**AC servo motor with flange, holding brake and encoder**

**Who needs it**
- Packaging and handling plants that run their own lines and repair them in their own workshops.
- A failed encoder or brake now costs them a whole motor.

**Performance**
- 6.5 N m at 3,000 rpm, 20 N m peak, 4,000 rpm at most.
- Holds 8 N m with the power off.
- Shaft load: 500 N radial at the middle of the key, 150 N axial toward the motor.
- Position read to 0.06 degrees or finer.
- Bearings: 20,000 h at 3,000 rpm without regreasing.

**Fits the existing machines**
- Pad 115 mm square, bore 95 mm, four M8 threads on a 135 mm circle. The bolts go in from the motor's side.
- Shaft end 22 mm, reaching 48 mm from the pad, with a 6 mm key and an M5 end thread.
- Drive: 400 V three-phase. It gives 24 V DC for a brake, and reads 5 V incremental signals with commutation tracks.
- Power cable: shielded, up to 13 mm, bare cores, M20 gland. Feedback cable: 17-pin M23 plug.

**Room**
- 280 mm behind the pad, cables included; a hinged guard stands there.
- From the shaft's axis: 115 mm upward with the gland, 85 mm to one side and 65 mm to the other, without mating plugs.
- 14 kg at most, for one fitter to lift.

**Environment**
- Dust and splashing water, IP54. Room up to 40 °C. No fan.

**Repair**
- Encoder changed with the motor still on the machine.
- Brake and bearings changed in the plant's workshop, with standard bearings.

**Business**
- 3,000 a year. Cost to make: 350 euros, complete.
- The maker has its own machining, winding and assembly. Regional suppliers offer forging, casting, extrusion, plastics and rubber moulding, sheet work, stamping, sintering, welding, gear cutting, heat treatment, coating and catalogue parts.

# The design

**What the shaft and frame have to carry**

The radial load acts 28.5 mm in front of the pad. With bearing centres 15.5 and 178 mm behind it, the front bearing carries 500 × 206.5 / 162.5 = 635 N and the rear one 135 N. Peak torque is 20 N m. The brake must hold 8 N m without current, and all heat leaves through the skin and the pad.

**Getting 6.5 N m into 280 mm**

The cost aim favours ferrite magnets. They give at most about 0.4 T in the air gap, where neodymium gives about 0.95 T. The core would have to be some 2.4 times as long for the same current: 260 mm instead of 110, on top of 140 mm for everything else. The length limit rules them out.

I use six rows of neodymium segments, 2.95 mm thick, on a 54.6 mm core. Over the 61 mm rotor, the rated torque needs a shear of 6.5 / (2π × 0.0305² × 0.11) = 10 kPa, which is moderate for a closed motor without a fan. At 4,000 rpm the segments load their 0.25 mm glass band to only about 11 MPa.

The stator has 18 slots and nine equal coils, each spanning three slots, so one former winds them all. Eighteen slots against six poles cog every 20 degrees. The rotor is therefore split into four quarters, each turned 5 degrees from the last. At an estimated 4.6 A, the 1.12 mm wire carries 4.7 A/mm².

**A frame that grips a hot stator**

A cast-iron frame would add about 3 kg to a 12 kg motor and pass the 14 kg limit, so the frame is aluminium. Aluminium outgrows the steel stack by about 0.12 mm in 100 K. The stack is therefore shrunk in with 0.15 to 0.28 mm of interference, and at 130 °C about 0.01 mm is left. That still presses with about 0.4 MPa and holds 0.4 × 37,000 × 0.15 × 0.0535 = 119 N m by friction, so no pin or set screw is needed.

The tightest fit stretches the wall to about 0.28 / 107 × 69,000 = 180 MPa. Die-cast A380 yields near 160 MPa, so a cast housing loses. Bare laminations between tie rods would save the housing, but leave 220 sheet edges to seal against water. An extrusion in 6061-T6, which yields near 275 MPa, takes this mean stress. It also brings the corner channels for the M8 bolts at no machining cost. The 3.5 mm flats and the screw holes see more: their peak has to be worked out before release, and may call for thicker flats.

Flange, rear shield, cover and the three pieces of the terminal box are die-cast in A380. At 3,000 sets a year the tools pay, and milling six such pieces from solid would not suit the cost aim. The castings need draft and even walls, so flange and shield are cored out between hub and rim. Machining is kept to seats, joint faces, holes and threads.

**One bearing fixed, one free**

The front 6205 locates the shaft: a keeper plate clamps its outer ring, and a shoulder and a circlip hold its inner ring. The rear 6204 slides, because frame and shaft differ by about 0.15 mm over the span at 80 K. A wave washer preloads it with about 150 N, and a greased O-ring keeps its outer ring from creeping.

With the washer's preload, the equivalent load in front is about 0.56 × 635 + 2.1 × 150 = 670 N. Fatigue life there is (14,000 / 670)³ × 10⁶ / (3,000 × 60), about 51,000 h. Grease decides the real life, so both bearings are sealed and filled with polyurea grease for 160 °C.

The shaft is C45. The radial load bends it to 500 × 44 / 1,534 = 14 MPa under the front bearing, and to 13 MPa at the circlip groove just in front. Peak torque puts about 28 MPa on the key.

**The brake behind the rear bearing**

A brake between flange and winding would take the same 30 mm, but every repair would mean drawing the rotor. Behind the rear bearing it sits under the cover, and its magnet body lies flat on the shield, which takes the heat of the 24 W coil.

Six springs press with 465 N on a disc with two faces. At a mean radius of 32.4 mm and a friction of 0.28, this gives 2 × 465 × 0.0324 × 0.28 = 8.4 N m. The lining is ordered for 0.4. Three spacers set the 0.2 mm gap and turn the brake into a cartridge that is tested by itself.

Armature and end plate are laser-cut and ground, since 3,000 a year of each does not need a press tool. The laminations, 1.3 million a year, do.

**An encoder that a fitter can change**

With 1,024 lines the drive would read steps of 0.088 degrees, too coarse. With 2,000 lines they are 0.045. I buy an enclosed hollow-shaft unit. It slides onto an 8 mm stub and is locked by two set screws, so length errors strain nothing and any commutation angle can be set. A spring-sheet bracket keeps its case from turning.

**Cables to one side, voltages apart**

A gland on the lid would reach about 124 mm above the axis, over the limit. A feedback plug at the back would run into the guard. Both cables therefore leave on the same side: the power gland from the terminal box, the M23 socket from the cover.

The phase leads rise through a rubber guard to screw terminals. The 24 V leads of brake and thermal switch are double-insulated and pass behind a partition in that guard. The encoder's cable stays under the cover, away from the winding, with a loop that lets the cover come off.

**Keeping water out**

A lip seal closes the shaft, O-rings the two spigots, and flat gaskets the cover and box. Soft aluminium rings seal the shield's and cover's screws. The gaskets are HNBR, because the frame under them is hot.

**Building and opening it**

The wound stator is shrunk into the housing at 170 °C. The rotor goes in with the front flange already on its bearing. The shield follows with the brake, whose leads are fed up the housing's slot while its end is open. Then come hub, encoder, cover and terminal box.

To change the encoder, the fitter takes off four cover screws, a plug, two set screws and three bracket screws. A direct current through the winding then holds the rotor while the new encoder is set. The brake must be released for this, so any load that could drop comes off first. For the brake, the shield comes off on the bench.

**Check against the brief**

- **Torque and speed:** to be tested. By estimate the cold winding generates 395 V at 4,000 rpm, so a 400 V drive has practically nothing left for torque there. This stays open: the coils need fewer turns, or the buyer must say whether the drive can weaken the field.
- **Holding 8 N m:** 8.4 by calculation at a friction of 0.28. The margin is 5% if the lining falls that low; to be tested, once its supplier has stated the lowest friction.
- **Shaft loads:** met, with 635 N on the front bearing and, at a notch factor of 4 in the circlip groove, 4 × 13 = 52 MPa in bending, where C45 endures about 250. Leaving out the wave washer's push the other way, the 150 N toward the motor pass through circlip, bearing and keeper to three M3 screws, 50 N each of the 2,000 or more they bear.
- **Bearing life:** met for fatigue, 51,000 h against 20,000; the grease at about 110 °C is to be tested, and its life first worked out from its maker's curves.
- **Resolution:** met, 0.045 degrees against 0.06.
- **Mounting, shaft end, drive and cable interfaces:** met: 95 mm pilot, 135 mm bolt circle, 22 mm shaft end reaching 48 mm, 6 mm key, M5 thread, 24 V brake, 5 V tracks, M20 gland, 17-pin M23.
- **Room:** met, with 250 mm of 280 behind the pad, 101 of 115 upward, and 75.5 of 85 and 57.5 of 65 to the sides.
- **Mass:** estimated at 12 kg, to be weighed.
- **IP54:** to be tested.
- **40 °C room without a fan:** to be tested. I estimate 103 to 122 °C on the frame at rated load, so it needs a hot-surface warning, which isn't in the model yet. Whether the winding stays below its switch's 140 °C must also be worked out.
- **Encoder change on the machine:** met, with the guard open. The price of the free collar is that the angle must be set again.
- **Brake and bearings in the workshop:** met, with standard 6205 and 6204. The rotor needs support while the shield is off.
- **Cost:** not costed; the 350 euros aren't shown until suppliers have priced the pieces. The extrusion, the die castings, the equal coils and the laser-cut brake plates serve it.

Two details are tight. The bracket may load the encoder's bearings with an estimated 39 N of the 40 N they are taken to bear; the encoder's maker must confirm that limit, or the bracket needs softer arms. The earth screw's core hole ends 0.8 mm above the stator's seat.

design.py (build123d, millimetres) builds the pieces and their assembly, and ends with product, the parts list, where each made piece names the folder of its shop programs. Its other words: bodies: what moves as one, the first standing still; joins: how the copies of a body hold; joints: a tree, each at 0 in the pose drawn; after: joints that move first; stops: copies that meet at the end of a range; springs: their two ends; cables: drawn only; order: each copy with the way it comes from, and how far; show: about six seconds of the product at work; stands: false if it is held, hung or bolted down; mounted: what a wall, door or bench holds; in_place: wound, tied or threaded where it sits; carries: the load of its use; yearly: how many are made in a year; spec: the ratings, loads, sizes and flows of such a product; drives: what moves each axis; tolerances: datums, sizes and fits that matter, by piece. Part 1 of 3:

FILE: design.py
"""AC servo motor, 115 frame, 6.5 N m at 3,000 rpm, with holding brake, optical encoder and terminal box.

Pieces on the motor's axis are drawn with z along it, from the shaft's tip toward the rear, and y up.
A station (_AT) is a distance behind the mounting face; a level (_UP) is a height above the axis, or above the piece's own base.
"""

import math

from build123d import *


# Threads and holes
PITCH = {2.5: 0.45, 3: 0.5, 4: 0.7, 5: 0.8, 6: 1, 20: 1.5}
CLEAR = {2.5: 2.9, 3: 3.4, 4: 4.5, 5: 5.5, 6: 6.6}
POINT = 140  # carbide drills
RUN_OUT = 2  # pitches of core hole under a blind thread
LEAD, BREAK = 0.5, 0.3  # lead-in chamfers, broken edges
SLIP, SPIGOT_PLAY, CORE_GRIP, RING_SHRINK, BEARING_GRIP, KEY_GRIP = 0.02, 0.05, 0.05, 0.07, 0.005, 0.02  # fits, on the diameter
STATOR_SHRINK = 0.18  # the housing outgrows the stack by 0.12 in 100 K, so the loosest fit still grips when the thermal switch opens
SPOT_DEPTH, SPOT_D = 0.3, 6.5  # spot faces that stay bare of paint and carry the earth
SQUEEZE = 0.8  # what is left of a gasket's thickness
SEALING_RINGS, SEALING_T = {4: (4.2, 7.9), 5: (5.2, 8.9)}, 1  # DIN 7603 A 4 x 8 and 5 x 9, under the heads that water could pass

# Front flange
FLANGE, FLANGE_T, FLANGE_R, FLANGE_DRAFT = 115, 12, 7.5, 1
PILOT_D, PILOT_H = 95, 3  # js6
BOLT_CIRCLE, BOLT_HOLE = 135, 9
TIE = (49, 32)  # one of the four screws into each end of the housing
TIE_SINK_D, TIE_SINK_H, TIE_DEPTH = 11, 6.5, 13
SHAFT_HOLE = 27
SEAL_D, SEAL_W, SEAL_AT = 45, 7, -1.5  # shaft seal 25 x 45 x 7
FRONT_BEARING, FRONT_BEARING_AT = (25, 52, 15), 8  # 6205
FRONT_LEDGE_D, FRONT_HUB_D, FLANGE_FLOOR, FLANGE_STEP, FLANGE_RING_D = 45.8, 58, 0.5, 2.5, 101.6
KEEPER_D, KEEPER_T, KEEPER_CIRCLE, KEEPER_FIRST, KEEPER_BOSS_D, KEEPER_NIP, KEEPER_THREAD_L = 84, 2, 76, 90, 6.4, 0.2, 7.5  # the nip outlasts a bearing that is 0.12 narrow
BOSS_D, RIB_T, CORE_DRAFT, DEEP_DRAFT, CAST_R = 8, 3, 3, 2, 0.8
POCKET_SQUARE, POCKET_BORE, POCKET_DEPTH, POCKET_TO, POCKET_WALL, POCKET_R = 110, 108.4, 7, 28, 1.8, 1  # cored under the housing's ends
SPIGOT_H, RING_BORE, RING_CORD, RING_GROOVE_D, RING_GROOVE_W, RING_GROOVE_AT = 8, 102, 2, 104, 2.7, 2.2  # O-ring 102 x 2, stretched by 2%
KEEPER_AT = FRONT_BEARING_AT + FRONT_BEARING[2]

# Housing
FRAME, HOUSING_L, SHOULDER, CHANNEL_R, EDGE_R = 114, 169, 38, 10, 2
BAND_FROM, BAND_DEPTH, RIBS, RIB_PITCH, RIB_ROOT, RIB_TIP = 14, 1.5, 3, 6, 2.4, 1.6
RAW_BORE, MOUTH_D, MOUTH_L = 105, 108.5, 2  # as extruded; the lead-in at each end opens wider than the fitted O-ring
LEAD_SLOT, LEAD_SLOT_AT, LEAD_SLOT_DEPTH = (38, 10), 161, 9
PLATE, PLATE_T, PLATE_AT, PLATE_RIVETS, PLATE_HOLE = (70, 60), 0.5, 50, (64, 54), 1.9
RIVET_D, RIVET_L, RIVET_HEAD, RIVET_HOLE_DEPTH = 1.6, 3, (2.8, 1), 3.3  # ISO 8746

# Stator
STATOR_D, STATOR_BORE, SHEET, SHEETS, STACK_AT = 107, 62, 0.5, 220, 46
SLOTS, TOOTH_W, SLOT_DEPTH, SLOT_MOUTH, TOOTH_TIP, SLOT_R = 18, 5.2, 15.5, 2.5, 1.2, 1.5
WELD_GROOVES, WELD_GROOVE_R = 6, 1.5
LINER_T, LINER_PLAY, CUFF = 0.3, 0.11, 2  # the play takes up the stagger of the stack; varnish fills it
WEDGE_T, WEDGE_R, WEDGE_LAP = 0.5, 0.3, 4  # a cap over the coil, whose legs lap the liner
COILS, COIL_SPAN, FIRST_COIL, HEAD_H, HEAD_T, HEAD_PAST, HEAD_BACK = 9, 60, -10, 15, 4.6, 3, 1.2
SEPARATOR_T, SEPARATOR_FROM, SEPARATOR_ARC, SEPARATOR_PROUD = 0.3, 29, 42, 1.5  # film between the heads of two phases
SWITCH, SWITCH_R, SWITCH_COIL, SWITCH_PAST = (7, 16, 4), 45.3, 4, 6
STACK = SHEET * SHEETS
SLOT_TOP, SLOT_FLOOR = STATOR_BORE / 2 + TOOTH_TIP, STATOR_BORE / 2 + SLOT_DEPTH
HEAD_INNER, HEAD_OUTER = SLOT_TOP + HEAD_BACK + HEAD_T / 2, SLOT_FLOOR - HEAD_T / 2
SEPARATOR_H = HEAD_H - CUFF - 0.5 + SEPARATOR_PROUD

# Rotor
CORE_D, CORE_SEAT, CORE_HOLE, CORE_HOLE_CIRCLE, CORE_RIB = 54.6, 30, 5, 41, (1, 4.4)
POLES, SEGMENTS, MAGNET_T, MAGNET_ARC, MAGNET_PLAY, BAND_T = 6, 4, 2.95, 50, 0.2, 0.25
STACK_PLAY = 0.3  # a stack is trimmed by whole sheets, so its length strays this far
SKEW = 360 / SLOTS / SEGMENTS  # each quarter of the rotor is turned on by this, which cancels the cogging
CORE_KEY, CORE_KEY_DEPTH, CORE_KEYWAY = (5, STACK - 2 * STACK_PLAY), 3, (5.2, 2.3)  # key steel, shut in between the balance rings
CORE_NOTCHES = [(pole + 0.5) * 360 / POLES + SKEW * (k - 1.5) for k, pole in enumerate((0, 1, 3, 4))]  # each quarter takes the key in another notch
BALANCE_D, BALANCE_T = 60, 6

# Rear shield and cover
SHIELD_AT, SHIELD_T, SHIELD_DRAFT = FLANGE_T + HOUSING_L, 10, 0.7
REAR_BEARING, REAR_BEARING_AT = (20, 47, 14), 171  # 6204
WAVE = (39.2, 46.6, 0.7, 2.2)  # bore, outside, sheet, working height; 110 to 170 N over the tolerances of the lengths
CREEP_RING, CREEP_GROOVE_D, CREEP_GROOVE_AT = 47, 50.5, 5  # a greased O-ring 47 x 2, squeezed by 13%, keeps the outer ring from creeping but lets it slide
REAR_HUB_D, REAR_HOLE_D, SHIELD_RING_D, SHIELD_WEB, SHIELD_BOSS_H = 54, 37, 101.6, 4, 2
SHIELD_SINK_D, SHIELD_SINK_H, COVER_PILOT_D, COVER_PILOT_BORE, COVER_PILOT_H = 9, 6.5, 107.2, 102, 3
WAY_R, WAY_ANGLE, WAY_D = 31.5, 102, 5.5  # the hole for the brake's leads
SLEEVE_D, SLEEVE_BORE, SLEEVE_L = 5, 3.6, 8.5  # the grommet that lines it, from the floor of the coil's groove
BODY_L, COVER_WALL, COVER_DRAFT, COVER_CORE_DRAFT, GASKET_T = 250, 3, 0.7, 1.3, 0.5
COVER_TIE, COVER_WELL_D, COVER_WELL_H, COVER_BOSS_D, COVER_SEAT_T = (31, 49), 8.4, 8, 13, 3.5
SOCKET_AT, SOCKET_FACE, SOCKET_SPOT_D, SOCKET_HOLE, SOCKET_PAD_W, SOCKET_PAD_T = 229, 56, 35, 20, 28, 5.6  # the feedback's socket on the far side
SOCKET_FLANGE, SOCKET_FLANGE_T, SOCKET_SCREWS, SOCKET_THREAD, SOCKET_L, SOCKET_STUB = 25, 2.5, 19.8, 23, 17, 8  # M23 with a square flange
BRAKE_AT = SHIELD_AT + SHIELD_T
COVER_AT = BRAKE_AT + SQUEEZE * GASKET_T
COVER_L = BODY_L - COVER_AT
COVER_INSET = 0.1  # what the shield's draft takes off the frame

# Brake, 8 N m: a closed cartridge whose body lies on the shield and gives the coil's heat to it
BRAKE_D, BRAKE_BORE, BRAKE_CIRCLE, BRAKE_FIRST, BRAKE_PILOT_D, BRAKE_PILOT_H, BRAKE_PILOT_PLAY = 88, 32, 79, 30, 42, 1.5, 0.1
END_PLATE_T, DISC_D, DISC_T, ARMATURE_T, BRAKE_GAP, HEAD_NOTCH = 2.8, 71, 4, 4.8, 0.2, 8
SPACER_D, SPACER_BORE, SPACER_PLAY, SPACER_FIRST, SPACER_SEAT_D, SPACER_SEAT_H, SPACER_THREAD_L = 7, 4.3, 0.3, 90, 7.1, 1.5, 8
MAGNET_L, COIL_GROOVE, COIL_GROOVE_H, POTTING, COIL_SUNK = 18, (51, 70), 14, 0.1, 0.5
DISC_LAND_D, DISC_RELIEF = 58, 0.3  # the disc is relieved inside its land, so that it rubs far out: 465 N hold 8.4 N m at a friction of 0.28
SPRINGS, SPRING_CIRCLE, SPRING_D, SPRING_WIRE, SPRING_COILS, SPRING_FREE, SPRING_L, SPRING_POCKET = 6, 41.5, 7, 1.2, 7, 19, 14, 7.4
HUB_AT, HUB_L, HUB_BORE, SPLINE_MODULE, SPLINE_TEETH, SPLINE_PLAY = 207, 14, 15, 1.25, 22, 0.2
HUB_KEY, HUB_KEY_DEPTH, HUB_KEYWAY = (5, 12), 3, 2.3  # DIN 6885 A 5 x 5 x 12
SPACER_L, COIL_FLOOR = SPACER_SEAT_H + BRAKE_GAP + ARMATURE_T + DISC_T, MAGNET_L - COIL_GROOVE_H
ARMATURE_AT = BRAKE_AT + MAGNET_L + BRAKE_GAP
DISC_AT = ARMATURE_AT + ARMATURE_T
END_PLATE_AT = DISC_AT + DISC_T

# Encoder: its hollow shaft slides and turns on the motor's stub until the set screws lock it, so the bracket stays unstrained and any phase angle can be set
BRACKET_T, BRACKET_R, BRACKET_RISE, BRACKET_ARM, BRACKET_D, BRACKET_BORE, BRACKET_KNEE, BRACKET_FIRST, BRACKET_TOE = 0.3, 1.2, 3.7, 3.5, 47, 34, 32.5, 60, 4
BRACKET_FOOT, BRACKET_CORNER_R = 12, 1.2
BRACKET_SLOT = (8.6, 3.6)  # in each foot, for the last 3.6 degrees each way
ENCODER_D, ENCODER_H, ENCODER_CIRCLE, ENCODER_THREAD_L = 48, 15, 40.6, 7
QUILL_D, QUILL_COLLAR_D, QUILL_COLLAR_L, QUILL_GAP, SET_SCREW_L, SET_SCREW_ANGLES = 12, 16, 5, 0.3, 4, (0, 90)
PLUG, PLUG_UP, PLUG_OUT = (7, 12, 5), 9, 3  # along the wires, wide, high; it enters the encoder's rim on the near side
BRACKET_AT = END_PLATE_AT + END_PLATE_T
ENCODER_AT = BRACKET_AT + BRACKET_RISE + BRACKET_T
QUILL_L = ENCODER_H + QUILL_GAP + QUILL_COLLAR_L

# Shaft
TIP_AT, TIP_D, COLLAR_AT, COLLAR_CONE = -48, 22, -6, 3.2
TIP_THREAD, TIP_THREAD_L, CENTRE_SINK = 5, 12.5, 0.5  # tapped centre hole of 60 degrees
KEY, KEY_DEPTH, KEY_AT = (6, 32), 3.5, -28.5  # DIN 6885 A 6 x 6 x 32
TRACK_D = 24.9  # the seal's track, which the bearing passes without touching
STOP_D, STOP_L, REAR_STEP_D, NECK_D, NECK_AT, STUB_D, STUB_AT, STUB_CENTRE_D = 34, 6, 25, 18, 186, 8, 224, 4
FRONT_CLIP = dict(groove=23.9, t=1.2, back=3, lug=4.4, wide=4, gap=4.2, hole=2)  # DIN 471 25 x 1.2
CORE_CLIP = dict(groove=28.6, t=1.5, back=3.5, lug=5, wide=4, gap=4.2, hole=2)  # DIN 471 30 x 1.5
HUB_CLIP = dict(groove=14.3, t=1, back=2.2, lug=3.6, wide=3.4, gap=3.3, hole=1.7)  # DIN 471 15 x 1
CLIP_PLAY = 0.1
SHAFT_END = ENCODER_AT + QUILL_L

# Terminal box: x along the motor, z up
BOX_AT, BASE, BASE_H, BOX, BOX_H, LID, LID_H, BOX_R = 138, 63, 10, 62.5, 29, 61.5, 3.5, 2.5
BOX_DRAFT, BOX_CORE_DRAFT, BOX_WALL, BASE_FLOOR = 1, 1.8, 3, 3
LID_SCREWS, LID_RIM, LID_BEVEL, LID_NOTCH, LID_TOP_T, LID_LAND, CORNER_BOSS = 52, 1.8, 40, 9, 2, 5, 7
DIMPLE_D, DIMPLE_H, BASE_DIMPLE_UP, BOX_DIMPLE_UP = 2, 0.6, 4.5, 16.5
BOX_SCREWS, LUG_D, LUG_T, BOX_THREAD_L, LID_THREAD_L, RELIEF_D, RELIEF_H = (37, 45), 8, 4, 5.6, 7.5, 4.6, 14
GLAND_FACE, GLAND_STOCK = 33.3, 0.7  # the far wall stands out beyond the base, as a pad for the gland
GLAND_X, GLAND_UP = -11, 15  # over the free half of the box
POWER_GLAND = dict(d=20, thread=6, across=22, height=23, cable=13)
PAD_T, COLLAR_H, COLLAR_WALL, GASKET_WEB, GASKET_PAD, BASE_SLOT = 1, 4, 1, 3.2, 4.8, (37, 9)
PARTITION_Y, PARTITION_T = -5, 2  # in the grommet, between the phases and the 24 V leads
POST_D, POST_H, EARTH_XY, SUPPLY_EARTH_XY, FRAME_EARTH_XY = 6, 7, (-6, -22), (-22, -10), (4.6, -22.5)
EARTH_THREAD_L, EARTH_WINDOW, EARTH_SEAT = 5.5, (13, 9.6), (13.4, 10)
EARTH_RUN_OUT = 1.5  # pitches of core hole under that thread, which ends close over the stator's seat
LOCK_WASHERS = {3: (3.2, 6, 0.4), 4: (4.3, 8, 0.8)}  # serrated
RING_LUG_T, LUG_REACH, LUG_BARREL = 0.8, 6.1, (3, 7)
STRIP_XY, STRIP_POLES, STRIP_PITCH, STRIP_W, STRIP_H, STRIP_DECK, STRIP_ENTRY = (4, 8), 3, 8, 16.5, 13, 6.4, 3.4
SIGNAL_XY, SIGNAL, SIGNAL_POLES, SIGNAL_PITCH, SIGNAL_ROWS, SIGNAL_SCREWS = (0, -11.5), (16, 9, 13), 4, 3.5, 4.5, 21.5
BASE_UP = FRAME / 2 + SQUEEZE * PAD_T
BOX_UP = BASE_UP + BASE_H + SQUEEZE * GASKET_T
LID_UP = BOX_UP + BOX_H + SQUEEZE * GASKET_T
AXIS_H = FLANGE / 2

UP = (Align.CENTER, Align.CENTER, Align.MIN)
DOWN = (Align.CENTER, Align.CENTER, Align.MAX)


def slope(degrees):
    return math.tan(math.radians(degrees))


def polar(r, degrees):
    return r * math.cos(math.radians(degrees)), r * math.sin(math.radians(degrees))


def circle_of(d, count, first=0):
    return [polar(d / 2, first + 360 * k / count) for k in range(count)]


def quarters(x, y):
    return [(x, y), (-y, x), (-x, -y), (y, -x)]


def corners_of(length, width):
    return [(a * length / 2, b * width / 2) for a, b in ((1, 1), (-1, 1), (-1, -1), (1, -1))]


def outline(corners):
    """A flat face through corners (x, y) or (x, y, radius)."""
    with BuildSketch() as face:
        with BuildLine():
            Polyline(*[c[:2] for c in corners], close=True)
        make_face()
        for radius in sorted({c[2] for c in corners if len(c) > 2}):
            spots = [Vector(c[:2]) for c in corners if c[2:] == (radius,)]
            fillet([v for v in face.vertices() if any((Vector(v) - s).length < 1e-6 for s in spots)], radius)
    flat = face.face()
    return flat if flat.normal_at().Z > 0 else -flat


def half_section(corners):
    """The same as (radius, z), ready to revolve."""
    return Plane.XZ * outline(corners)


def ring_section(bore, d, length, inner=0.0, outer=0.0):
    """A plain ring, with chamfers on its inner and outer edges."""
    r, big = bore / 2, d / 2
    corners = [(r, inner), (r + inner, 0), (big - outer, 0), (big, outer), (big, length - outer), (big - outer, length), (r + inner, length), (r, length - inner)]
    return half_section(list(dict.fromkeys(corners)))


def blind_hole(d, depth):
    """A drilled hole below z = 0, with the drill's point."""
    with BuildPart() as hole:
        revolve(half_section([(0, 0), (d / 2, 0), (d / 2, -depth), (0, -depth - d / 2 / slope(POINT / 2))]), Axis.Z)
    return hole.part


def tapped_hole(d, depth, run_out=RUN_OUT):
    """A blind thread below z = 0; the core hole runs on for run_out pitches."""
    with BuildPart() as hole:
        add(blind_hole(d - PITCH[d], depth + run_out * PITCH[d]))
        Cylinder(d / 2, depth, align=DOWN)
    return hole.part


def frame_corners(inset=0.0):
    """The outline of shield and cover: a square with a channel for the mounting bolts in each corner."""
    flat, step = FRAME / 2 - inset, SHOULDER - inset
    return [(*quarters(x, y)[k], r) for k in range(4) for x, y, r in ((flat, step, EDGE_R), (step, step, CHANNEL_R + inset), (step, flat, EDGE_R))]


def housing_corners():
    """The extrusion's outline: the same, with two bands of ribs on each side."""
    flat, floor = FRAME / 2, FRAME / 2 - BAND_DEPTH
    flank = (RIB_ROOT - RIB_TIP) / 2
    quarter = [(flat, BAND_FROM - flank, 0.6), (floor, BAND_FROM, 0.4)]
    for y in (BAND_FROM + RIB_PITCH * (k + 1) for k in range(RIBS)):
        quarter += [(floor, y - RIB_ROOT / 2, 0.4), (flat, y - RIB_TIP / 2, 0.6), (flat, y + RIB_TIP / 2, 0.6), (floor, y + RIB_ROOT / 2, 0.4)]
    quarter += [(floor, SHOULDER, 1), (SHOULDER, SHOULDER, CHANNEL_R), (SHOULDER, flat, EDGE_R)]
    half = quarter + [(-x, y, r) for x, y, r in reversed(quarter)]
    return half + [(-x, -y, r) for x, y, r in half]


def spigot_corners(root, way):
    """A spigot into the housing, from its root to its tip, with the O-ring's groove."""
    r, groove = (STATOR_D - SPIGOT_PLAY) / 2, RING_GROOVE_D / 2
    steps = [(r, 0), (r, RING_GROOVE_AT), (groove, RING_GROOVE_AT), (groove, RING_GROOVE_AT + RING_GROOVE_W), (r, RING_GROOVE_AT + RING_GROOVE_W), (r, SPIGOT_H - LEAD), (r - LEAD, SPIGOT_H)]
    return [(x, root + way * z) for x, z in steps]


def web(r0, r1, height):
    """A drafted rib along x, standing on z = 0."""
    with BuildPart() as rib:
        top = RIB_T / 2 - height * slope(CORE_DRAFT)
        extrude(Plane.YZ.offset(r0) * outline([(-RIB_T / 2, 0), (RIB_T / 2, 0), (top, height), (-top, height)]), r1 - r0)
    return rib.part


def post(d, height, draft=CORE_DRAFT):
    """A drafted boss, d across at its top."""
    with BuildPart() as boss:
        Cone(d / 2 + height * slope(draft), d / 2, height, align=UP)
    return boss.part


def lobe(a, b, d, height, draft=CORE_DRAFT):
    """A drafted boss at b, d across at its top, tied to a wall at a."""
    with BuildPart() as boss:
        with BuildSketch():
            SlotCenterPoint((Vector(a) + Vector(b)) / 2, b, d + 2 * height * slope(draft))
        extrude(amount=height, taper=draft)
    return boss.part


def rim_pockets(z, way, holes, diagonal):
    """Pockets between the spigot and the housing's outline that keep a casting's walls even; holes: (place, diameter)."""
    with BuildSketch(Plane.XY.offset(z)) as plan:
        Rectangle(POCKET_SQUARE - 2 * POCKET_R, POCKET_SQUARE - 2 * POCKET_R)
        add(outline(frame_corners(1 + POCKET_R)) if diagonal else Rectangle(FRAME, 2 * POCKET_TO, mode=Mode.PRIVATE) + Rectangle(2 * POCKET_TO, FRAME, mode=Mode.PRIVATE), mode=Mode.INTERSECT)
        Circle(POCKET_BORE / 2 + POCKET_R, mode=Mode.SUBTRACT)
        for xy, d in holes:
            with Locations(xy):
                Circle(d / 2 + POCKET_WALL + POCKET_R, mode=Mode.SUBTRACT)
    with BuildPart() as pockets:
        for face in plan.sketch.faces().filter_by(lambda f: f.area > 3):
            extrude(Face(face.outer_wire().offset_2d(POCKET_R)), POCKET_DEPTH, dir=(0, 0, way), taper=CORE_DRAFT)
    return pockets.part


def facing(point, way):
    """A place whose z points that way: out of a hole, or from a screw's tip to its head."""
    return Location(Plane(point, z_dir=way))


# ---------------------------------------------------------------- frame

FRONT_HUB_END = KEEPER_AT - KEEPER_NIP
FRONT_BORE = [(FRONT_BEARING[1] / 2 + LEAD, FRONT_HUB_END), (FRONT_BEARING[1] / 2, FRONT_HUB_END - LEAD), (FRONT_BEARING[1] / 2, FRONT_BEARING_AT), (FRONT_LEDGE_D / 2, FRONT_BEARING_AT),
              (SEAL_D / 2, FRONT_BEARING_AT - 1.1), (SEAL_D / 2, SEAL_AT), (SHAFT_HOLE / 2, SEAL_AT), (SHAFT_HOLE / 2, -PILOT_H)]
KEEPER_SCREWS = circle_of(KEEPER_CIRCLE, 3, KEEPER_FIRST)
MOUNTING_HOLES = circle_of(BOLT_CIRCLE, 4, 45)


def make_front_flange():
    spigot_end, hub_h = FLANGE_T + SPIGOT_H, FRONT_HUB_END - FLANGE_FLOOR
    lean = hub_h * slope(DEEP_DRAFT)
    with BuildPart() as flange:
        with BuildSketch():
            RectangleRounded(FLANGE, FLANGE, FLANGE_R)
        extrude(amount=FLANGE_T, taper=FLANGE_DRAFT)
        # pilot, spigot and bearing hub
        revolve(half_section([(0, -PILOT_H), (PILOT_D / 2 - LEAD, -PILOT_H), (PILOT_D / 2, LEAD - PILOT_H), (PILOT_D / 2, 0), (0, 0)]), Axis.Z)
        revolve(half_section([(0, FLANGE_T), *spigot_corners(FLANGE_T, 1), (KEEPER_CIRCLE / 2, spigot_end), (KEEPER_CIRCLE / 2, FRONT_HUB_END), (0, FRONT_HUB_END)]), Axis.Z)
        # cored out between hub and spigot, with six ribs and the keeper's bosses
        floor = [(FRONT_HUB_D / 2 + lean, FLANGE_FLOOR, 1), (PILOT_D / 2 - 4.5, FLANGE_FLOOR), (PILOT_D / 2 - 2, FLANGE_STEP), (FLANGE_RING_D / 2 - lean, FLANGE_STEP, 1)]
        revolve(half_section([(FRONT_HUB_D / 2, FRONT_HUB_END), *floor, (FLANGE_RING_D / 2, FRONT_HUB_END)]), Axis.Z, mode=Mode.SUBTRACT)
        with Locations((0, 0, FLANGE_FLOOR)):
            with PolarLocations(0, 6, KEEPER_FIRST):
                add(web(FRONT_HUB_D / 2, FLANGE_RING_D / 2, FLANGE_T - FLANGE_FLOOR))
            with Locations(*KEEPER_SCREWS):
                add(post(KEEPER_BOSS_D, hub_h, DEEP_DRAFT))
        add(rim_pockets(FLANGE_T, -1, [(xy, TIE_SINK_D) for xy in quarters(*TIE)], True), mode=Mode.SUBTRACT)
        # seats of seal and bearing
        revolve(half_section([(0, FRONT_HUB_END), *FRONT_BORE, (0, -PILOT_H)]), Axis.Z, mode=Mode.SUBTRACT)
        with Locations(*[(x, y, FRONT_HUB_END) for x, y in KEEPER_SCREWS]):
            add(tapped_hole(3, KEEPER_THREAD_L), mode=Mode.SUBTRACT)
        with Locations(*MOUNTING_HOLES):
            Cylinder(BOLT_HOLE / 2, FLANGE_T, align=UP, mode=Mode.SUBTRACT)
            Cone(BOLT_HOLE / 2 + BREAK, BOLT_HOLE / 2, BREAK, align=UP, mode=Mode.SUBTRACT)
        with Locations(*quarters(*TIE)):
            Cylinder(CLEAR[6] / 2, FLANGE_T, align=UP, mode=Mode.SUBTRACT)
            Cylinder(TIE_SINK_D / 2, TIE_SINK_H, align=UP, mode=Mode.SUBTRACT)
            Cone(TIE_SINK_D / 2 + LEAD, TIE_SINK_D / 2, LEAD, align=UP, mode=Mode.SUBTRACT)
    return flange.part


STATOR_STOP = STACK_AT + STACK - FLANGE_T
HOUSING_BORE = [(MOUTH_D / 2, 0), (STATOR_D / 2, MOUTH_L), (STATOR_D / 2, STATOR_STOP), (RAW_BORE / 2, STATOR_STOP),
                (RAW_BORE / 2, HOUSING_L - SPIGOT_H - 1), (STATOR_D / 2, HOUSING_L - SPIGOT_H - 1), (STATOR_D / 2, HOUSING_L - MOUTH_L), (MOUTH_D / 2, HOUSING_L)]
# holes in the housing's top: (across, behind the mounting face)
BOX_HOLES = [(y, BOX_AT + x) for x, y in corners_of(*BOX_SCREWS)]
EARTH_HOLE = (FRAME_EARTH_XY[1], BOX_AT + FRAME_EARTH_XY[0])
EARTH_SEAT_AT = EARTH_HOLE[1] + (EARTH_SEAT[0] - EARTH_SEAT[1]) / 2
RIVET_HOLES = [(y, PLATE_AT + x) for y, x in corners_of(*PLATE_RIVETS)]


def make_housing():
    with BuildPart() as housing:
        extrude(outline(housing_corners()), HOUSING_L)
        revolve(half_section([(0, 0), *HOUSING_BORE, (0, HOUSING_L)]), Axis.Z, mode=Mode.SUBTRACT)
        with Locations(*[facing((x, y, 0), (0, 0, -1)) for x, y in quarters(*TIE)]):
            add(tapped_hole(6, TIE_DEPTH), mode=Mode.SUBTRACT)
        with Locations(*[(x, y, HOUSING_L) for x, y in quarters(*TIE)]):
            add(tapped_hole(5, TIE_DEPTH), mode=Mode.SUBTRACT)
        # top: the leads' slot, the earth lug's bare seat, and the holes for box, earth screw and rating plate
        with BuildSketch(Plane.XZ.offset(-FRAME / 2)):
            with Locations((0, LEAD_SLOT_AT - FLANGE_T)):
                SlotOverall(*LEAD_SLOT)
        extrude(amount=LEAD_SLOT_DEPTH, mode=Mode.SUBTRACT)
        with Locations(*[facing((x, FRAME / 2, at - FLANGE_T), (0, 1, 0)) for x, at in BOX_HOLES]):
            add(tapped_hole(3, BOX_THREAD_L), mode=Mode.SUBTRACT)
        with BuildSketch(Plane.XZ.offset(-FRAME / 2)):
            with Locations((EARTH_HOLE[0], EARTH_SEAT_AT - FLANGE_T)):
                SlotOverall(*EARTH_SEAT, rotation=90)
        extrude(amount=SPOT_DEPTH, mode=Mode.SUBTRACT)
        with Locations(facing((EARTH_HOLE[0], FRAME / 2 - SPOT_DEPTH, EARTH_HOLE[1] - FLANGE_T), (0, 1, 0))):
            add(tapped_hole(4, EARTH_THREAD_L, EARTH_RUN_OUT), mode=Mode.SUBTRACT)
        with Locations(*[facing((x, FRAME / 2, at - FLANGE_T), (0, 1, 0)) for x, at in RIVET_HOLES]):
            add(blind_hole(RIVET_D, RIVET_HOLE_DEPTH), mode=Mode.SUBTRACT)
    return housing.part


REAR_HUB_END = REAR_BEARING_AT - SHIELD_AT
WAVE_SEAT = REAR_HUB_END + REAR_BEARING[2] + WAVE[3]
REAR_SEAT_R = (REAR_BEARING[1] + SLIP) / 2
REAR_BORE = [(REAR_SEAT_R + LEAD, REAR_HUB_END), (REAR_SEAT_R, REAR_HUB_END + LEAD), (REAR_SEAT_R, WAVE_SEAT), (REAR_HOLE_D / 2, WAVE_SEAT), (REAR_HOLE_D / 2, SHIELD_T + BRAKE_PILOT_H)]
SHIELD_BACK = [(REAR_HOLE_D / 2, SHIELD_T + BRAKE_PILOT_H), (BRAKE_PILOT_D / 2 - BREAK, SHIELD_T + BRAKE_PILOT_H), (BRAKE_PILOT_D / 2, SHIELD_T + BRAKE_PILOT_H - BREAK), (BRAKE_PILOT_D / 2, SHIELD_T)]
COVER_PILOT = [(COVER_PILOT_BORE / 2, SHIELD_T), (COVER_PILOT_BORE / 2, SHIELD_T + COVER_PILOT_H), (COVER_PILOT_D / 2 - LEAD, SHIELD_T + COVER_PILOT_H), (COVER_PILOT_D / 2, SHIELD_T + COVER_PILOT_H - LEAD), (COVER_PILOT_D / 2, SHIELD_T)]
BRAKE_SCREWS = circle_of(BRAKE_CIRCLE, 3, BRAKE_FIRST)
LEAD_WAY = polar(WAY_R, WAY_ANGLE)


def make_rear_shield():
    floor = SHIELD_T - SHIELD_WEB
    lean = (floor - REAR_HUB_END) * slope(DEEP_DRAFT)
    with BuildPart() as shield:
        extrude(outline(frame_corners()), SHIELD_T, taper=SHIELD_DRAFT)
        # spigot and bearing hub in front, pilots for brake and cover behind
        revolve(half_section([(0, 0), *spigot_corners(0, -1), (BRAKE_CIRCLE / 2, -SPIGOT_H), (BRAKE_CIRCLE / 2, REAR_HUB_END), (0, REAR_HUB_END)]), Axis.Z)
        revolve(half_section([*SHIELD_BACK, (REAR_HOLE_D / 2, SHIELD_T)]), Axis.Z)
        revolve(half_section(COVER_PILOT), Axis.Z)
        # cored out between hub and spigot, with ribs and the brake's bosses
        revolve(half_section([(REAR_HUB_D / 2, REAR_HUB_END), (REAR_HUB_D / 2 + lean, floor, 1), (SHIELD_RING_D / 2 - lean, floor, 1), (SHIELD_RING_D / 2, REAR_HUB_END)]), Axis.Z, mode=Mode.SUBTRACT)
        with Locations(*[Location((0, 0, floor), (0, 0, BRAKE_FIRST + 120 * k)) * Rot(180, 0, 0) for k in range(3)]):
            add(web(REAR_HUB_D / 2, SHIELD_RING_D / 2 + 0.5, floor))
            with Locations((BRAKE_CIRCLE / 2, 0)):
                add(post(BOSS_D, floor + SHIELD_BOSS_H))
        add(rim_pockets(0, 1, [(xy, SHIELD_SINK_D) for xy in quarters(*TIE)] + [(xy, CLEAR[4]) for xy in quarters(*COVER_TIE)], False), mode=Mode.SUBTRACT)
        with Locations((*LEAD_WAY, SHIELD_T)):
            Cylinder(WAY_D / 2, SHIELD_WEB, align=DOWN, mode=Mode.SUBTRACT)
        revolve(half_section([(0, REAR_HUB_END), *REAR_BORE, (0, SHIELD_T + BRAKE_PILOT_H)]), Axis.Z, mode=Mode.SUBTRACT)
        with Locations((0, 0, REAR_HUB_END + CREEP_GROOVE_AT)):
            Cylinder(CREEP_GROOVE_D / 2, RING_GROOVE_W, align=UP, mode=Mode.SUBTRACT)
        with Locations(*[(x, y, SHIELD_T) for x, y in BRAKE_SCREWS + quarters(*COVER_TIE)]):
            Cylinder(4 / 2, SHIELD_T + SHIELD_BOSS_H, align=DOWN, mode=Mode.SUBTRACT)  # M4, through
        with Locations(*[(x, y, SHIELD_T) for x, y in quarters(*TIE)]):
            Cylinder(CLEAR[5] / 2, SHIELD_T, align=DOWN, mode=Mode.SUBTRACT)
            Cylinder(SHIELD_SINK_D / 2, SHIELD_SINK_H, align=DOWN, mode=Mode.SUBTRACT)
    return shield.part


SOCKET_UP = SOCKET_AT - COVER_AT
SOCKET_HOLES = [(SOCKET_FACE, y, SOCKET_UP + z) for y, z in corners_of(SOCKET_SCREWS, SOCKET_SCREWS)]


def cover_casting():
    depth, seat = COVER_L - COVER_WALL, COVER_L - COVER_WELL_H
    boss_h = depth - seat + COVER_SEAT_T
    with BuildPart() as room:
        extrude(outline(frame_corners(COVER_WALL + COVER_INSET)), depth, taper=COVER_CORE_DRAFT)
        fillet(room.faces().sort_by(Axis.Z)[-1].edges(), CAST_R)
        with Locations(*[facing((x, y, depth), (0, 0, -1)) for x, y in quarters(*COVER_TIE)]):
            add(post(COVER_BOSS_D, boss_h), mode=Mode.SUBTRACT)
        # the far wall is thicker behind the socket
        with BuildSketch(Plane.XY.offset(depth)):
            with Locations((SOCKET_FACE, 0)):
                RectangleRounded(2 * SOCKET_PAD_T, SOCKET_PAD_W, 2)
        extrude(amount=SOCKET_UP - SOCKET_PAD_W / 2 - depth, taper=COVER_CORE_DRAFT, mode=Mode.SUBTRACT)
    with BuildPart() as cover:
        extrude(outline(frame_corners(COVER_INSET)), COVER_L, taper=COVER_DRAFT)
        fillet(cover.faces().sort_by(Axis.Z)[-1].edges(), 1)
        add(room.part, mode=Mode.SUBTRACT)
        with Locations(*[(x, y, seat) for x, y in quarters(*COVER_TIE)]):
            Cone(COVER_WELL_D / 2, COVER_WELL_D / 2 + COVER_WELL_H * slope(CORE_DRAFT), COVER_WELL_H, align=UP, mode=Mode.SUBTRACT)
    return cover.part


def make_rear_cover():
    with BuildPart() as cover:
        add(cover_casting())
        with Locations(*[(x, y, COVER_L - COVER_WELL_H) for x, y in quarters(*COVER_TIE)]):
            Cylinder(CLEAR[4] / 2, COVER_SEAT_T, align=DOWN, mode=Mode.SUBTRACT)
        with Locations(facing((SOCKET_FACE, 0, SOCKET_UP), (1, 0, 0))):
            Cylinder(SOCKET_SPOT_D / 2, COVER_WALL, align=UP, mode=Mode.SUBTRACT)
            Cylinder(SOCKET_HOLE / 2, SOCKET_STUB, align=DOWN, mode=Mode.SUBTRACT)
        with Locations(*[facing(hole, (1, 0, 0)) for hole in SOCKET_HOLES]):
            Cylinder(2.5 / 2, SOCKET_STUB, align=DOWN, mode=Mode.SUBTRACT)  # M2.5, through
    return cover.part


def make_cover_gasket():
    with BuildPart() as gasket:
        extrude(outline(frame_corners(COVER_INSET)), GASKET_T)
        extrude(outline(frame_corners(COVER_INSET + GASKET_WEB)), GASKET_T, mode=Mode.SUBTRACT)
    return gasket.part


def make_bearing_keeper():
    with BuildPart() as keeper:
        with BuildSketch():
            Circle(KEEPER_D / 2)
            Circle(FRONT_LEDGE_D / 2, mode=Mode.SUBTRACT)
            with Locations(*KEEPER_SCREWS):
                Circle(CLEAR[3] / 2, mode=Mode.SUBTRACT)
        extrude(amount=KEEPER_T)
    return keeper.part


def make_rating_plate():
    with BuildPart() as plate:
        with BuildSketch():
            RectangleRounded(*PLATE, 2)
            with Locations(*corners_of(*PLATE_RIVETS)):
                Circle(PLATE_HOLE / 2, mode=Mode.SUBTRACT)
        extrude(amount=PLATE_T)
    return plate.part


# ---------------------------------------------------------------- stator


def slot_side(x, inset=0.0):
    """Half the width of the slot along +x, between parallel teeth."""
    half_pitch = 180 / SLOTS
    return x * slope(half_pitch) - (TOOTH_W / 2 + inset) / math.cos(math.radians(half_pitch))


def slot_body(top, inset=0.0):
    floor = SLOT_FLOOR - inset
    return [(top, -slot_side(top, inset)), (floor, -slot_side(floor, inset), SLOT_R - inset), (floor, slot_side(floor, inset), SLOT_R - inset), (top, slot_side(top, inset))]


def slot_corners():
    inside = STATOR_BORE / 2 - 1
    return [(inside, -SLOT_MOUTH / 2), (SLOT_TOP, -SLOT_MOUTH / 2), *slot_body(SLOT_TOP), (SLOT_TOP, SLOT_MOUTH / 2), (inside, SLOT_MOUTH / 2)]


def make_stator_lamination():
    slot = outline(slot_corners())
    with BuildPart() as sheet:
        with BuildSketch():
            Circle((STATOR_D + STATOR_SHRINK) / 2)
            Circle(STATOR_BORE / 2, mode=Mode.SUBTRACT)
            with PolarLocations(0, SLOTS):
                add(slot, mode=Mode.SUBTRACT)
            with PolarLocations(STATOR_D / 2, WELD_GROOVES, 180 / SLOTS):  # the seams lie in these, behind teeth
                Circle(WELD_GROOVE_R, mode=Mode.SUBTRACT)
        extrude(amount=SHEET)
    return sheet.part


def wedge_corners(top, end, inset, radius):
    return [(end, slot_side(end, inset)), (top, slot_side(top, inset), radius), (top, -slot_side(top, inset), radius), (end, -slot_side(end, inset))]


def head_arc():
    """The middle line of a coil's head."""
    return Edge.make_three_point_arc(polar(HEAD_OUTER, -HEAD_PAST), polar((HEAD_INNER + HEAD_OUTER) / 2, COIL_SPAN / 2), polar(HEAD_INNER, COIL_SPAN + HEAD_PAST))


LINED, WEDGE_END = LINER_PLAY + LINER_T, SLOT_TOP + WEDGE_LAP
SEPARATOR_R, SEPARATOR_CENTRE = head_arc().radius + HEAD_T / 2, head_arc().arc_center


def make_slot_liner():
    with BuildPart() as liner:
        extrude(outline(slot_body(SLOT_TOP, LINER_PLAY)), STACK + 2 * CUFF)
        extrude(outline(slot_body(SLOT_TOP - 1, LINED)), STACK + 2 * CUFF, mode=Mode.SUBTRACT)
    return liner.part


def make_slot_wedge():
    with BuildPart() as wedge:
        extrude(outline(wedge_corners(SLOT_TOP, WEDGE_END, LINED, WEDGE_R + WEDGE_T)), STACK + 2 * CUFF)
        extrude(outline(wedge_corners(SLOT_TOP + WEDGE_T, WEDGE_END + 1, LINED + WEDGE_T, WEDGE_R)), STACK + 2 * CUFF, mode=Mode.SUBTRACT)
    return wedge.part


def make_stator_coil():
    """One coil of the winding: two sides three slots apart, and heads that wind inward past those of its neighbours."""
    side = outline(wedge_corners(SLOT_TOP + WEDGE_T, WEDGE_END, LINED + WEDGE_T, WEDGE_R) + slot_body(WEDGE_END, LINED))
    with BuildSketch() as sides:
        with PolarLocations(0, 2, 0, 2 * COIL_SPAN):
            add(side)
    with BuildSketch() as head:
        SlotArc(head_arc(), HEAD_T)
    with BuildPart() as coil:
        extrude(head.sketch, STACK / 2 + HEAD_H, both=True)
        fillet(coil.edges().group_by(Axis.Z)[0] + coil.edges().group_by(Axis.Z)[-1], 1.8)
        extrude(head.sketch, STACK / 2 + CUFF + 0.8, both=True, mode=Mode.SUBTRACT)
        extrude(head.sketch & sides.sketch, STACK / 2 + CUFF + 1, both=True)
        extrude(sides.sketch, STACK / 2 + CUFF + 0.4, both=True)
    return coil.part


def make_phase_separator():
    """It lies on the outside of a coil's head, wherever the next coil's head passes."""
    with BuildPart() as separator:
        revolve(ring_section(2 * SEPARATOR_R, 2 * (SEPARATOR_R + SEPARATOR_T), SEPARATOR_H), Axis.Z, SEPARATOR_ARC)
    return separator.part


def make_thermal_switch():
    with BuildPart() as switch:
        Box(*SWITCH, align=UP)
        fillet(switch.edges().group_by(Axis.Z)[-1], 1)
    return switch.part


# ---------------------------------------------------------------- rotor

FRONT_JOURNAL, REAR_JOURNAL = FRONT_BEARING[0] + BEARING_GRIP, REAR_BEARING[0] + BEARING_GRIP
FRONT_CLIP_AT, CORE_CLIP_AT, HUB_CLIP_AT = FRONT_BEARING_AT - FRONT_CLIP["t"], STACK_AT + STACK + STACK_PLAY + BALANCE_T, HUB_AT + HUB_L
STOP_END, SEAT_END = STACK_AT - BALANCE_T, CORE_CLIP_AT + 5
# (diameter, from, to, chamfer at the outer end), from the tip to the encoder's stub
SHAFT_STEPS = [(TIP_D, TIP_AT, COLLAR_AT - COLLAR_CONE, 1), (TRACK_D, COLLAR_AT, FRONT_CLIP_AT, 0), (FRONT_JOURNAL, FRONT_CLIP_AT, KEEPER_AT, 0), (CORE_SEAT, KEEPER_AT, STOP_END - STOP_L, BREAK),
               (STOP_D, STOP_END - STOP_L, STOP_END, LEAD), (CORE_SEAT, STOP_END, SEAT_END, 1), (REAR_STEP_D, SEAT_END, REAR_BEARING_AT, BREAK), (REAR_JOURNAL, REAR_BEARING_AT, NECK_AT, LEAD),
               (NECK_D, NECK_AT, HUB_AT, BREAK), (HUB_BORE - SLIP, HUB_AT, STUB_AT, LEAD), (STUB_D - SLIP, STUB_AT, SHAFT_END, LEAD)]
# (diameter, from, width)
SHAFT_GROOVES = [(FRONT_CLIP["groove"], FRONT_CLIP_AT - CLIP_PLAY, FRONT_CLIP["t"] + CLIP_PLAY), (HUB_CLIP["groove"], HUB_CLIP_AT, HUB_CLIP["t"] + CLIP_PLAY),
                 (CORE_CLIP["groove"], CORE_CLIP_AT, CORE_CLIP["t"] + CLIP_PLAY)]
# (width, length, middle, the floor's height above the axis); the short keys sit tight, P9
KEYWAYS = [(KEY[0] - KEY_GRIP, KEY[1], KEY_AT, TIP_D / 2 - KEY_DEPTH), (HUB_KEY[0] - KEY_GRIP, HUB_KEY[1], HUB_AT + HUB_L / 2, HUB_BORE / 2 - HUB_KEY_DEPTH),
           (CORE_KEY[0], sum(CORE_KEY), STACK_AT + STACK / 2, CORE_SEAT / 2 - CORE_KEY_DEPTH)]


def shaft_corners(steps):
    corners = []
    for d, start, end, c in steps:
        r = d / 2
        corners += [(r - c, start), (r, start + c), (r, end)] if end <= STOP_END else [(r, start), (r, end - c), (r - c, end)]
    return list(dict.fromkeys(corners))


def make_shaft():
    with BuildPart() as shaft:
        revolve(half_section([(0, TIP_AT), *shaft_corners(SHAFT_STEPS), (0, SHAFT_END)]), Axis.Z)
        for d, start, width in SHAFT_GROOVES:
            revolve(half_section([(d / 2, start), (STOP_D, start), (STOP_D, start + width), (d / 2, start + width)]), Axis.Z, mode=Mode.SUBTRACT)
        for width, length, middle, floor in KEYWAYS:
            with BuildSketch(Plane.XZ.offset(-floor)):
                with Locations((0, middle)):
                    SlotOverall(length, width, rotation=90)
            extrude(amount=-width, mode=Mode.SUBTRACT)
        # centre holes, tapped in the tip
        with Locations(facing((0, 0, TIP_AT), (0, 0, -1))):
            add(tapped_hole(TIP_THREAD, TIP_THREAD_L), mode=Mode.SUBTRACT)
            Cone(TIP_THREAD / 2, TIP_THREAD / 2 + CENTRE_SINK, CENTRE_SINK / slope(30), align=DOWN, mode=Mode.SUBTRACT)
        with Locations((0, 0, SHAFT_END)):
            Cone(0, STUB_CENTRE_D / 2, STUB_CENTRE_D / 2 / slope(30), align=DOWN, mode=Mode.SUBTRACT)
    return shaft.part


def make_rotor_lamination():
    with BuildPart() as sheet:
        with BuildSketch():
            Circle(CORE_D / 2)
            with PolarLocations(CORE_D / 2, POLES, 180 / POLES):  # ribs that space the magnets
                Rectangle(2 * CORE_RIB[0], CORE_RIB[1])
            Circle((CORE_SEAT - CORE_GRIP) / 2, mode=Mode.SUBTRACT)
            with Locations(*[Rot(0, 0, a) for a in CORE_NOTCHES]):
                RectangleRounded(CORE_SEAT / 2 + CORE_KEYWAY[1], CORE_KEYWAY[0], 0.25, align=(Align.MIN, Align.CENTER), mode=Mode.SUBTRACT)
            with PolarLocations(CORE_HOLE_CIRCLE / 2, POLES):
                Circle(CORE_HOLE / 2, mode=Mode.SUBTRACT)
        extrude(amount=SHEET)
    return sheet.part


def make_magnet():
    with BuildPart() as magnet:
        revolve(Rot(0, 0, -MAGNET_ARC / 2) * ring_section(CORE_D, CORE_D + 2 * MAGNET_T, STACK / SEGMENTS - MAGNET_PLAY), Axis.Z, MAGNET_ARC)
    return magnet.part


def make_ring(bore, d, length, inner=0.0, outer=0.0):
    with BuildPart() as ring:
        revolve(ring_section(bore, d, length, inner, outer), Axis.Z)
    return ring.part


def make_magnet_band():
    return make_ring(CORE_D + 2 * MAGNET_T, CORE_D + 2 * (MAGNET_T + BAND_T), STACK)


def make_balance_ring():
    # without the drillings that balance each rotor
    return make_ring(CORE_SEAT - RING_SHRINK, BALANCE_D, BALANCE_T, LEAD, LEAD)


def make_bearing_ring(size, inner):
    """A sealed ball bearing's inner or outer ring."""
    bore, d, width = size
    land = bore + 0.32 * (d - bore)
    return make_ring(bore, land, width, inner=BREAK) if inner else make_ring(land + SLIP, d, width, outer=BREAK)


def make_shaft_seal():
    """Packed with grease; its open side faces outward, so that a gearbox's oil presses the lip on."""
    r, h, w = TRACK_D / 2, (SEAL_D - TRACK_D) / 2, SEAL_W
    case = [(0.93, 0), (1, 0.1), (1, 0.9), (0.93, 1), (0.76, 1), (0.72, 0.95), (0.72, 0.28)]
    lip = [(0.3, 0.28), (0.25, 0.42), (0.3, 0.56), (0.3, 0.76), (0.36, 0.8), (0.36, 0.88), (0.3, 0.95), (0.23, 0.95), (0, 0.72), (0.205, 0.28), (0.22, 0)]
    with BuildPart() as seal:
        revolve(half_section([(r + a * h, b * w) for a, b in case] + [(r + a * w, b * w) for a, b in lip]), Axis.Z)
        with Locations((0, 0, 0.66 * w)):
            Torus(r + 0.34 * w, 0.07 * w)  # garter spring
    return seal.part


def make_circlip(groove, t, back, lug, wide, gap, hole):
    inner, across = groove / 2, (gap + wide) / 2
    with BuildPart() as clip:
        with BuildSketch():
            with Locations((0, 0.2 * back)):
                Circle(inner + 0.8 * back)
            with Locations((-across, -0.6 * inner), (across, -0.6 * inner)):
                Rectangle(wide, inner + lug, align=(Align.CENTER, Align.MAX))
            Circle(inner + lug, mode=Mode.INTERSECT)
            Circle(inner, mode=Mode.SUBTRACT)
            Rectangle(gap, inner + 2 * lug, align=(Align.CENTER, Align.MAX), mode=Mode.SUBTRACT)
            down = math.sqrt((inner + lug - hole) ** 2 - across**2)
            with Locations((-across, -down), (across, -down)):
                Circle(hole / 2, mode=Mode.SUBTRACT)
        extrude(amount=t)
    return clip.part


def make_key(width, length, round_ends=True):
    with BuildPart() as key:
        with BuildSketch():
            SlotOverall(length, width) if round_ends else Rectangle(length, width)
        extrude(amount=width)
        chamfer(key.edges().group_by(Axis.Z)[0] + key.edges().group_by(Axis.Z)[-1], BREAK)
    return key.part


def make_wave_washer():
    bore, d, t, high = WAVE
    rims = [Edge.make_spline([(*polar(r, a), (high - t) / 2 * (1 + math.cos(math.radians(3 * a)))) for a in range(0, 360, 10)], periodic=True) for r in (bore / 2, d / 2)]
    with BuildPart() as washer:
        extrude(Face.make_surface_from_curves(*rims), amount=t, dir=(0, 0, 1))
    return washer.part


def make_o_ring(bore):
    with BuildPart() as ring:
        Torus((bore + RING_CORD) / 2, RING_CORD / 2)
    return ring.part


# ---------------------------------------------------------------- brake

SPRING_SEATS = circle_of(SPRING_CIRCLE, SPRINGS)
SPACER_SEATS = circle_of(BRAKE_CIRCLE, 3, SPACER_FIRST)
BRACKET_FEET = circle_of(BRAKE_CIRCLE, 3, BRACKET_FIRST)
BRAKE_RECESS = [((BRAKE_PILOT_D + BRAKE_PILOT_PLAY) / 2 + r, z) for r, z in ((BREAK, 0), (0, BREAK), (0, BRAKE_PILOT_H + BREAK))] + [(BRAKE_BORE / 2, BRAKE_PILOT_H + BREAK)]


def spline(root, tip, fatter=0.0):
    """Involute teeth of 20 degrees between two radii, the first on +x."""
    pitch = SPLINE_MODULE * SPLINE_TEETH / 2
    base = pitch * math.cos(math.radians(20))
    involute = lambda r: math.sqrt((r / base) ** 2 - 1) - math.acos(base / r) if r > base else 0
    half = lambda r: math.degrees((math.pi * SPLINE_MODULE / 2 + fatter) / 2 / pitch + involute(pitch) - involute(r))
    with BuildSketch() as teeth:
        with BuildLine():
            for a in (360 * k / SPLINE_TEETH for k in range(SPLINE_TEETH)):
                for way in (-1, 1):
                    Line(*[polar(r, a + way * half(r)) for r in (root, base)])
                    ThreePointArc(*[polar(r, a + way * half(r)) for r in (base, pitch, tip)])
                ThreePointArc(polar(tip, a - half(tip)), polar(tip, a), polar(tip, a + half(tip)))
                ThreePointArc(polar(root, a + half(root)), polar(root, a + 180 / SPLINE_TEETH), polar(root, a + 360 / SPLINE_TEETH - half(root)))
        make_face()
    return teeth.sketch


def make_brake_hub():
    pitch = SPLINE_MODULE * SPLINE_TEETH / 2
    with BuildPart() as hub:
        extrude(spline(pitch - 1.25 * SPLINE_MODULE, pitch + SPLINE_MODULE), HUB_L)
        revolve(ring_section(HUB_BORE, 2 * (pitch + SPLINE_MODULE) + 0.02, HUB_L, BREAK, LEAD), Axis.Z, mode=Mode.INTERSECT)
        Box(HUB_BORE / 2 + HUB_KEYWAY, HUB_KEY[0], HUB_L, align=(Align.MIN, Align.CENTER, Align.MIN), mode=Mode.SUBTRACT)
    return hub.part

def make_friction_disc():
    pitch = SPLINE_MODULE * SPLINE_TEETH / 2
    with BuildPart() as disc:
        land = DISC_LAND_D / 2
        face = [(0, DISC_RELIEF), (land - DISC_RELIEF, DISC_RELIEF), (land, 0), (DISC_D / 2, 0)]
        revolve(half_section(face + [(r, DISC_T - z) for r, z in reversed(face)]), Axis.Z)
        extrude(spline(pitch - SPLINE_MODULE, pitch + 1.2 * SPLINE_MODULE, SPLINE_PLAY), DISC_T, mode=Mode.SUBTRACT)
    return disc.part


def brake_plate(*notches):
    """A ring with notches in its rim, in threes: (width, first angle)."""
    with BuildSketch() as plate:
        Circle(BRAKE_D / 2)
        Circle(BRAKE_BORE / 2, mode=Mode.SUBTRACT)
        for width, first in notches:
            with PolarLocations(BRAKE_CIRCLE / 2 + width, 3, first):
                SlotCenterToCenter(2 * width, width, mode=Mode.SUBTRACT)
    return plate.sketch


def end_plate_blank():
    """The notches pass the screws that hold the brake on the shield."""
    with BuildPart() as plate:
        extrude(brake_plate((HEAD_NOTCH, BRAKE_FIRST)), END_PLATE_T)
        with Locations(*SPACER_SEATS):
            Cylinder(CLEAR[4] / 2, END_PLATE_T, align=UP, mode=Mode.SUBTRACT)
    return plate.part


def make_brake_end_plate():
    with BuildPart() as plate:
        add(end_plate_blank())
        with Locations(*BRACKET_FEET):
            Cylinder(3 / 2, END_PLATE_T, align=UP, mode=Mode.SUBTRACT)  # M3, through
    return plate.part


def make_armature():
    """Three notches slide on the spacers, and three clear the screws' heads."""
    with BuildPart() as armature:
        extrude(brake_plate((SPACER_D + SPACER_PLAY, SPACER_FIRST), (HEAD_NOTCH, BRAKE_FIRST)), ARMATURE_T)
    return armature.part


def make_brake_spacer():
    return make_ring(SPACER_BORE, SPACER_D, SPACER_L, outer=BREAK)


def make_brake_spring():
    return make_ring(SPRING_D - 2 * SPRING_WIRE, SPRING_D, SPRING_L)


def make_brake_body():
    with BuildPart() as body:
        revolve(ring_section(BRAKE_BORE, BRAKE_D, MAGNET_L, BREAK, BREAK), Axis.Z)
        revolve(half_section([(BRAKE_BORE / 2, 0), *BRAKE_RECESS]), Axis.Z, mode=Mode.SUBTRACT)
        revolve(Pos(0, 0, COIL_FLOOR) * ring_section(*COIL_GROOVE, COIL_GROOVE_H), Axis.Z, mode=Mode.SUBTRACT)
        with Locations(*[(x, y, MAGNET_L) for x, y in SPRING_SEATS]):
            Cylinder(SPRING_POCKET / 2, SPRING_L - BRAKE_GAP, align=DOWN, mode=Mode.SUBTRACT)
        with Locations(*[(x, y, MAGNET_L - SPACER_SEAT_H) for x, y in SPACER_SEATS]):
            Cylinder(SPACER_SEAT_D / 2, SPACER_SEAT_H, align=UP, mode=Mode.SUBTRACT)
            add(tapped_hole(4, SPACER_THREAD_L), mode=Mode.SUBTRACT)
        with Locations(*BRAKE_SCREWS):
            Cylinder(CLEAR[4] / 2, MAGNET_L, align=UP, mode=Mode.SUBTRACT)
        with Locations(LEAD_WAY):  # the leads leave the coil's underside, and go in ahead of it
            Cylinder(SLEEVE_D / 2, COIL_FLOOR, align=UP, mode=Mode.SUBTRACT)
    return body.part


def make_lead_sleeve():
    return make_ring(SLEEVE_BORE, SLEEVE_D, SLEEVE_L)


def make_brake_coil():
    return make_ring(COIL_GROOVE[0] + 2 * POTTING, COIL_GROOVE[1] - 2 * POTTING, COIL_GROOVE_H - COIL_SUNK, LEAD, LEAD)


# ---------------------------------------------------------------- encoder

ENCODER_SCREWS = circle_of(ENCODER_CIRCLE, 3, BRACKET_FIRST)
SET_SCREW_UP, PLUG_X = QUILL_L - QUILL_COLLAR_L / 2, PLUG[0] / 2 - PLUG_OUT - ENCODER_D / 2


def make_encoder_body():
    """The closed case, with its bearings, optics and board inside, and a keyed socket in its rim."""
    with BuildPart() as body:
        revolve(ring_section(QUILL_D + 2 * SLIP, ENCODER_D, ENCODER_H, outer=LEAD), Axis.Z)
        with Locations(*[facing((x, y, 0), (0, 0, -1)) for x, y in ENCODER_SCREWS]):
            add(tapped_hole(2.5, ENCODER_THREAD_L), mode=Mode.SUBTRACT)
        with Locations((PLUG_X, 0, PLUG_UP)):
            add(make_encoder_plug(), mode=Mode.SUBTRACT)
    return body.part


def make_encoder_shaft():
    """Hollow right through, with a collar for two set screws behind the case."""
    bore, collar = STUB_D / 2, QUILL_L - QUILL_COLLAR_L
    with BuildPart() as quill:
        revolve(half_section([(bore, BREAK), (bore + BREAK, 0), (QUILL_D / 2, 0), (QUILL_D / 2, collar), (QUILL_COLLAR_D / 2, collar), (QUILL_COLLAR_D / 2, QUILL_L), (bore, QUILL_L)]), Axis.Z)
        with Locations(*[facing((0, 0, SET_SCREW_UP), (*polar(1, a), 0)) for a in SET_SCREW_ANGLES]):
            Cylinder(3 / 2, QUILL_COLLAR_D, align=UP, mode=Mode.SUBTRACT)  # M3
    return quill.part


def bracket_plan(longer=0.0):
    """The bracket's outline, seen along the shaft; longer is what the cranks add to the arms of its blank."""
    foot = BRAKE_CIRCLE / 2 + longer
    with BuildSketch() as plan:
        Circle(BRACKET_D / 2)
        with PolarLocations(0, 3, BRACKET_FIRST):
            Rectangle(foot, BRACKET_ARM, align=(Align.MIN, Align.CENTER))
        with PolarLocations(foot, 3, BRACKET_FIRST):
            Rectangle(2 * BRACKET_TOE, BRACKET_FOOT)
        fillet(plan.vertices(), BRACKET_CORNER_R)
    return plan.sketch


def make_encoder_bracket():
    """A ring of spring strip with three narrow cranked arms: it keeps the encoder from turning, and gives way to the shaft's growth, play and run-out."""
    t, r, knee, toe = BRACKET_T, BRACKET_R, BRACKET_KNEE, BRAKE_CIRCLE / 2 + BRACKET_TOE
    crank = outline([(ENCODER_CIRCLE / 2, BRACKET_RISE), (knee, BRACKET_RISE, r), (knee, 0, r + t), (toe, 0), (toe, t), (knee + t, t, r), (knee + t, BRACKET_RISE + t, r + t), (ENCODER_CIRCLE / 2, BRACKET_RISE + t)])
    with BuildPart() as arm:
        extrude(Plane.XZ * crank, BRACKET_FOOT / 2, both=True)
    with BuildPart() as bracket:
        with BuildSketch(Plane.XY.offset(BRACKET_RISE)):
            Circle(BRACKET_D / 2)
            Circle(BRACKET_BORE / 2, mode=Mode.SUBTRACT)
        extrude(amount=t)
        with PolarLocations(0, 3, BRACKET_FIRST):
            add(arm.part)
        extrude(bracket_plan(), BRACKET_RISE + t, mode=Mode.INTERSECT)
        with BuildSketch():
            with PolarLocations(BRAKE_CIRCLE / 2, 3, BRACKET_FIRST):
                SlotOverall(*BRACKET_SLOT, rotation=90)
        extrude(amount=t, mode=Mode.SUBTRACT)
        with Locations(*ENCODER_SCREWS):
            Cylinder(CLEAR[2.5] / 2, BRACKET_RISE + t, align=UP, mode=Mode.SUBTRACT)
    return bracket.part


def make_encoder_plug():
    """The wires leave toward -x; the rib is its key."""
    length, width, height = PLUG
    with BuildPart() as plug:
        Box(*PLUG)
        with Locations((0, 0, height / 2)):
            Box(length, width / 4, 0.8, align=UP)
    return plug.part
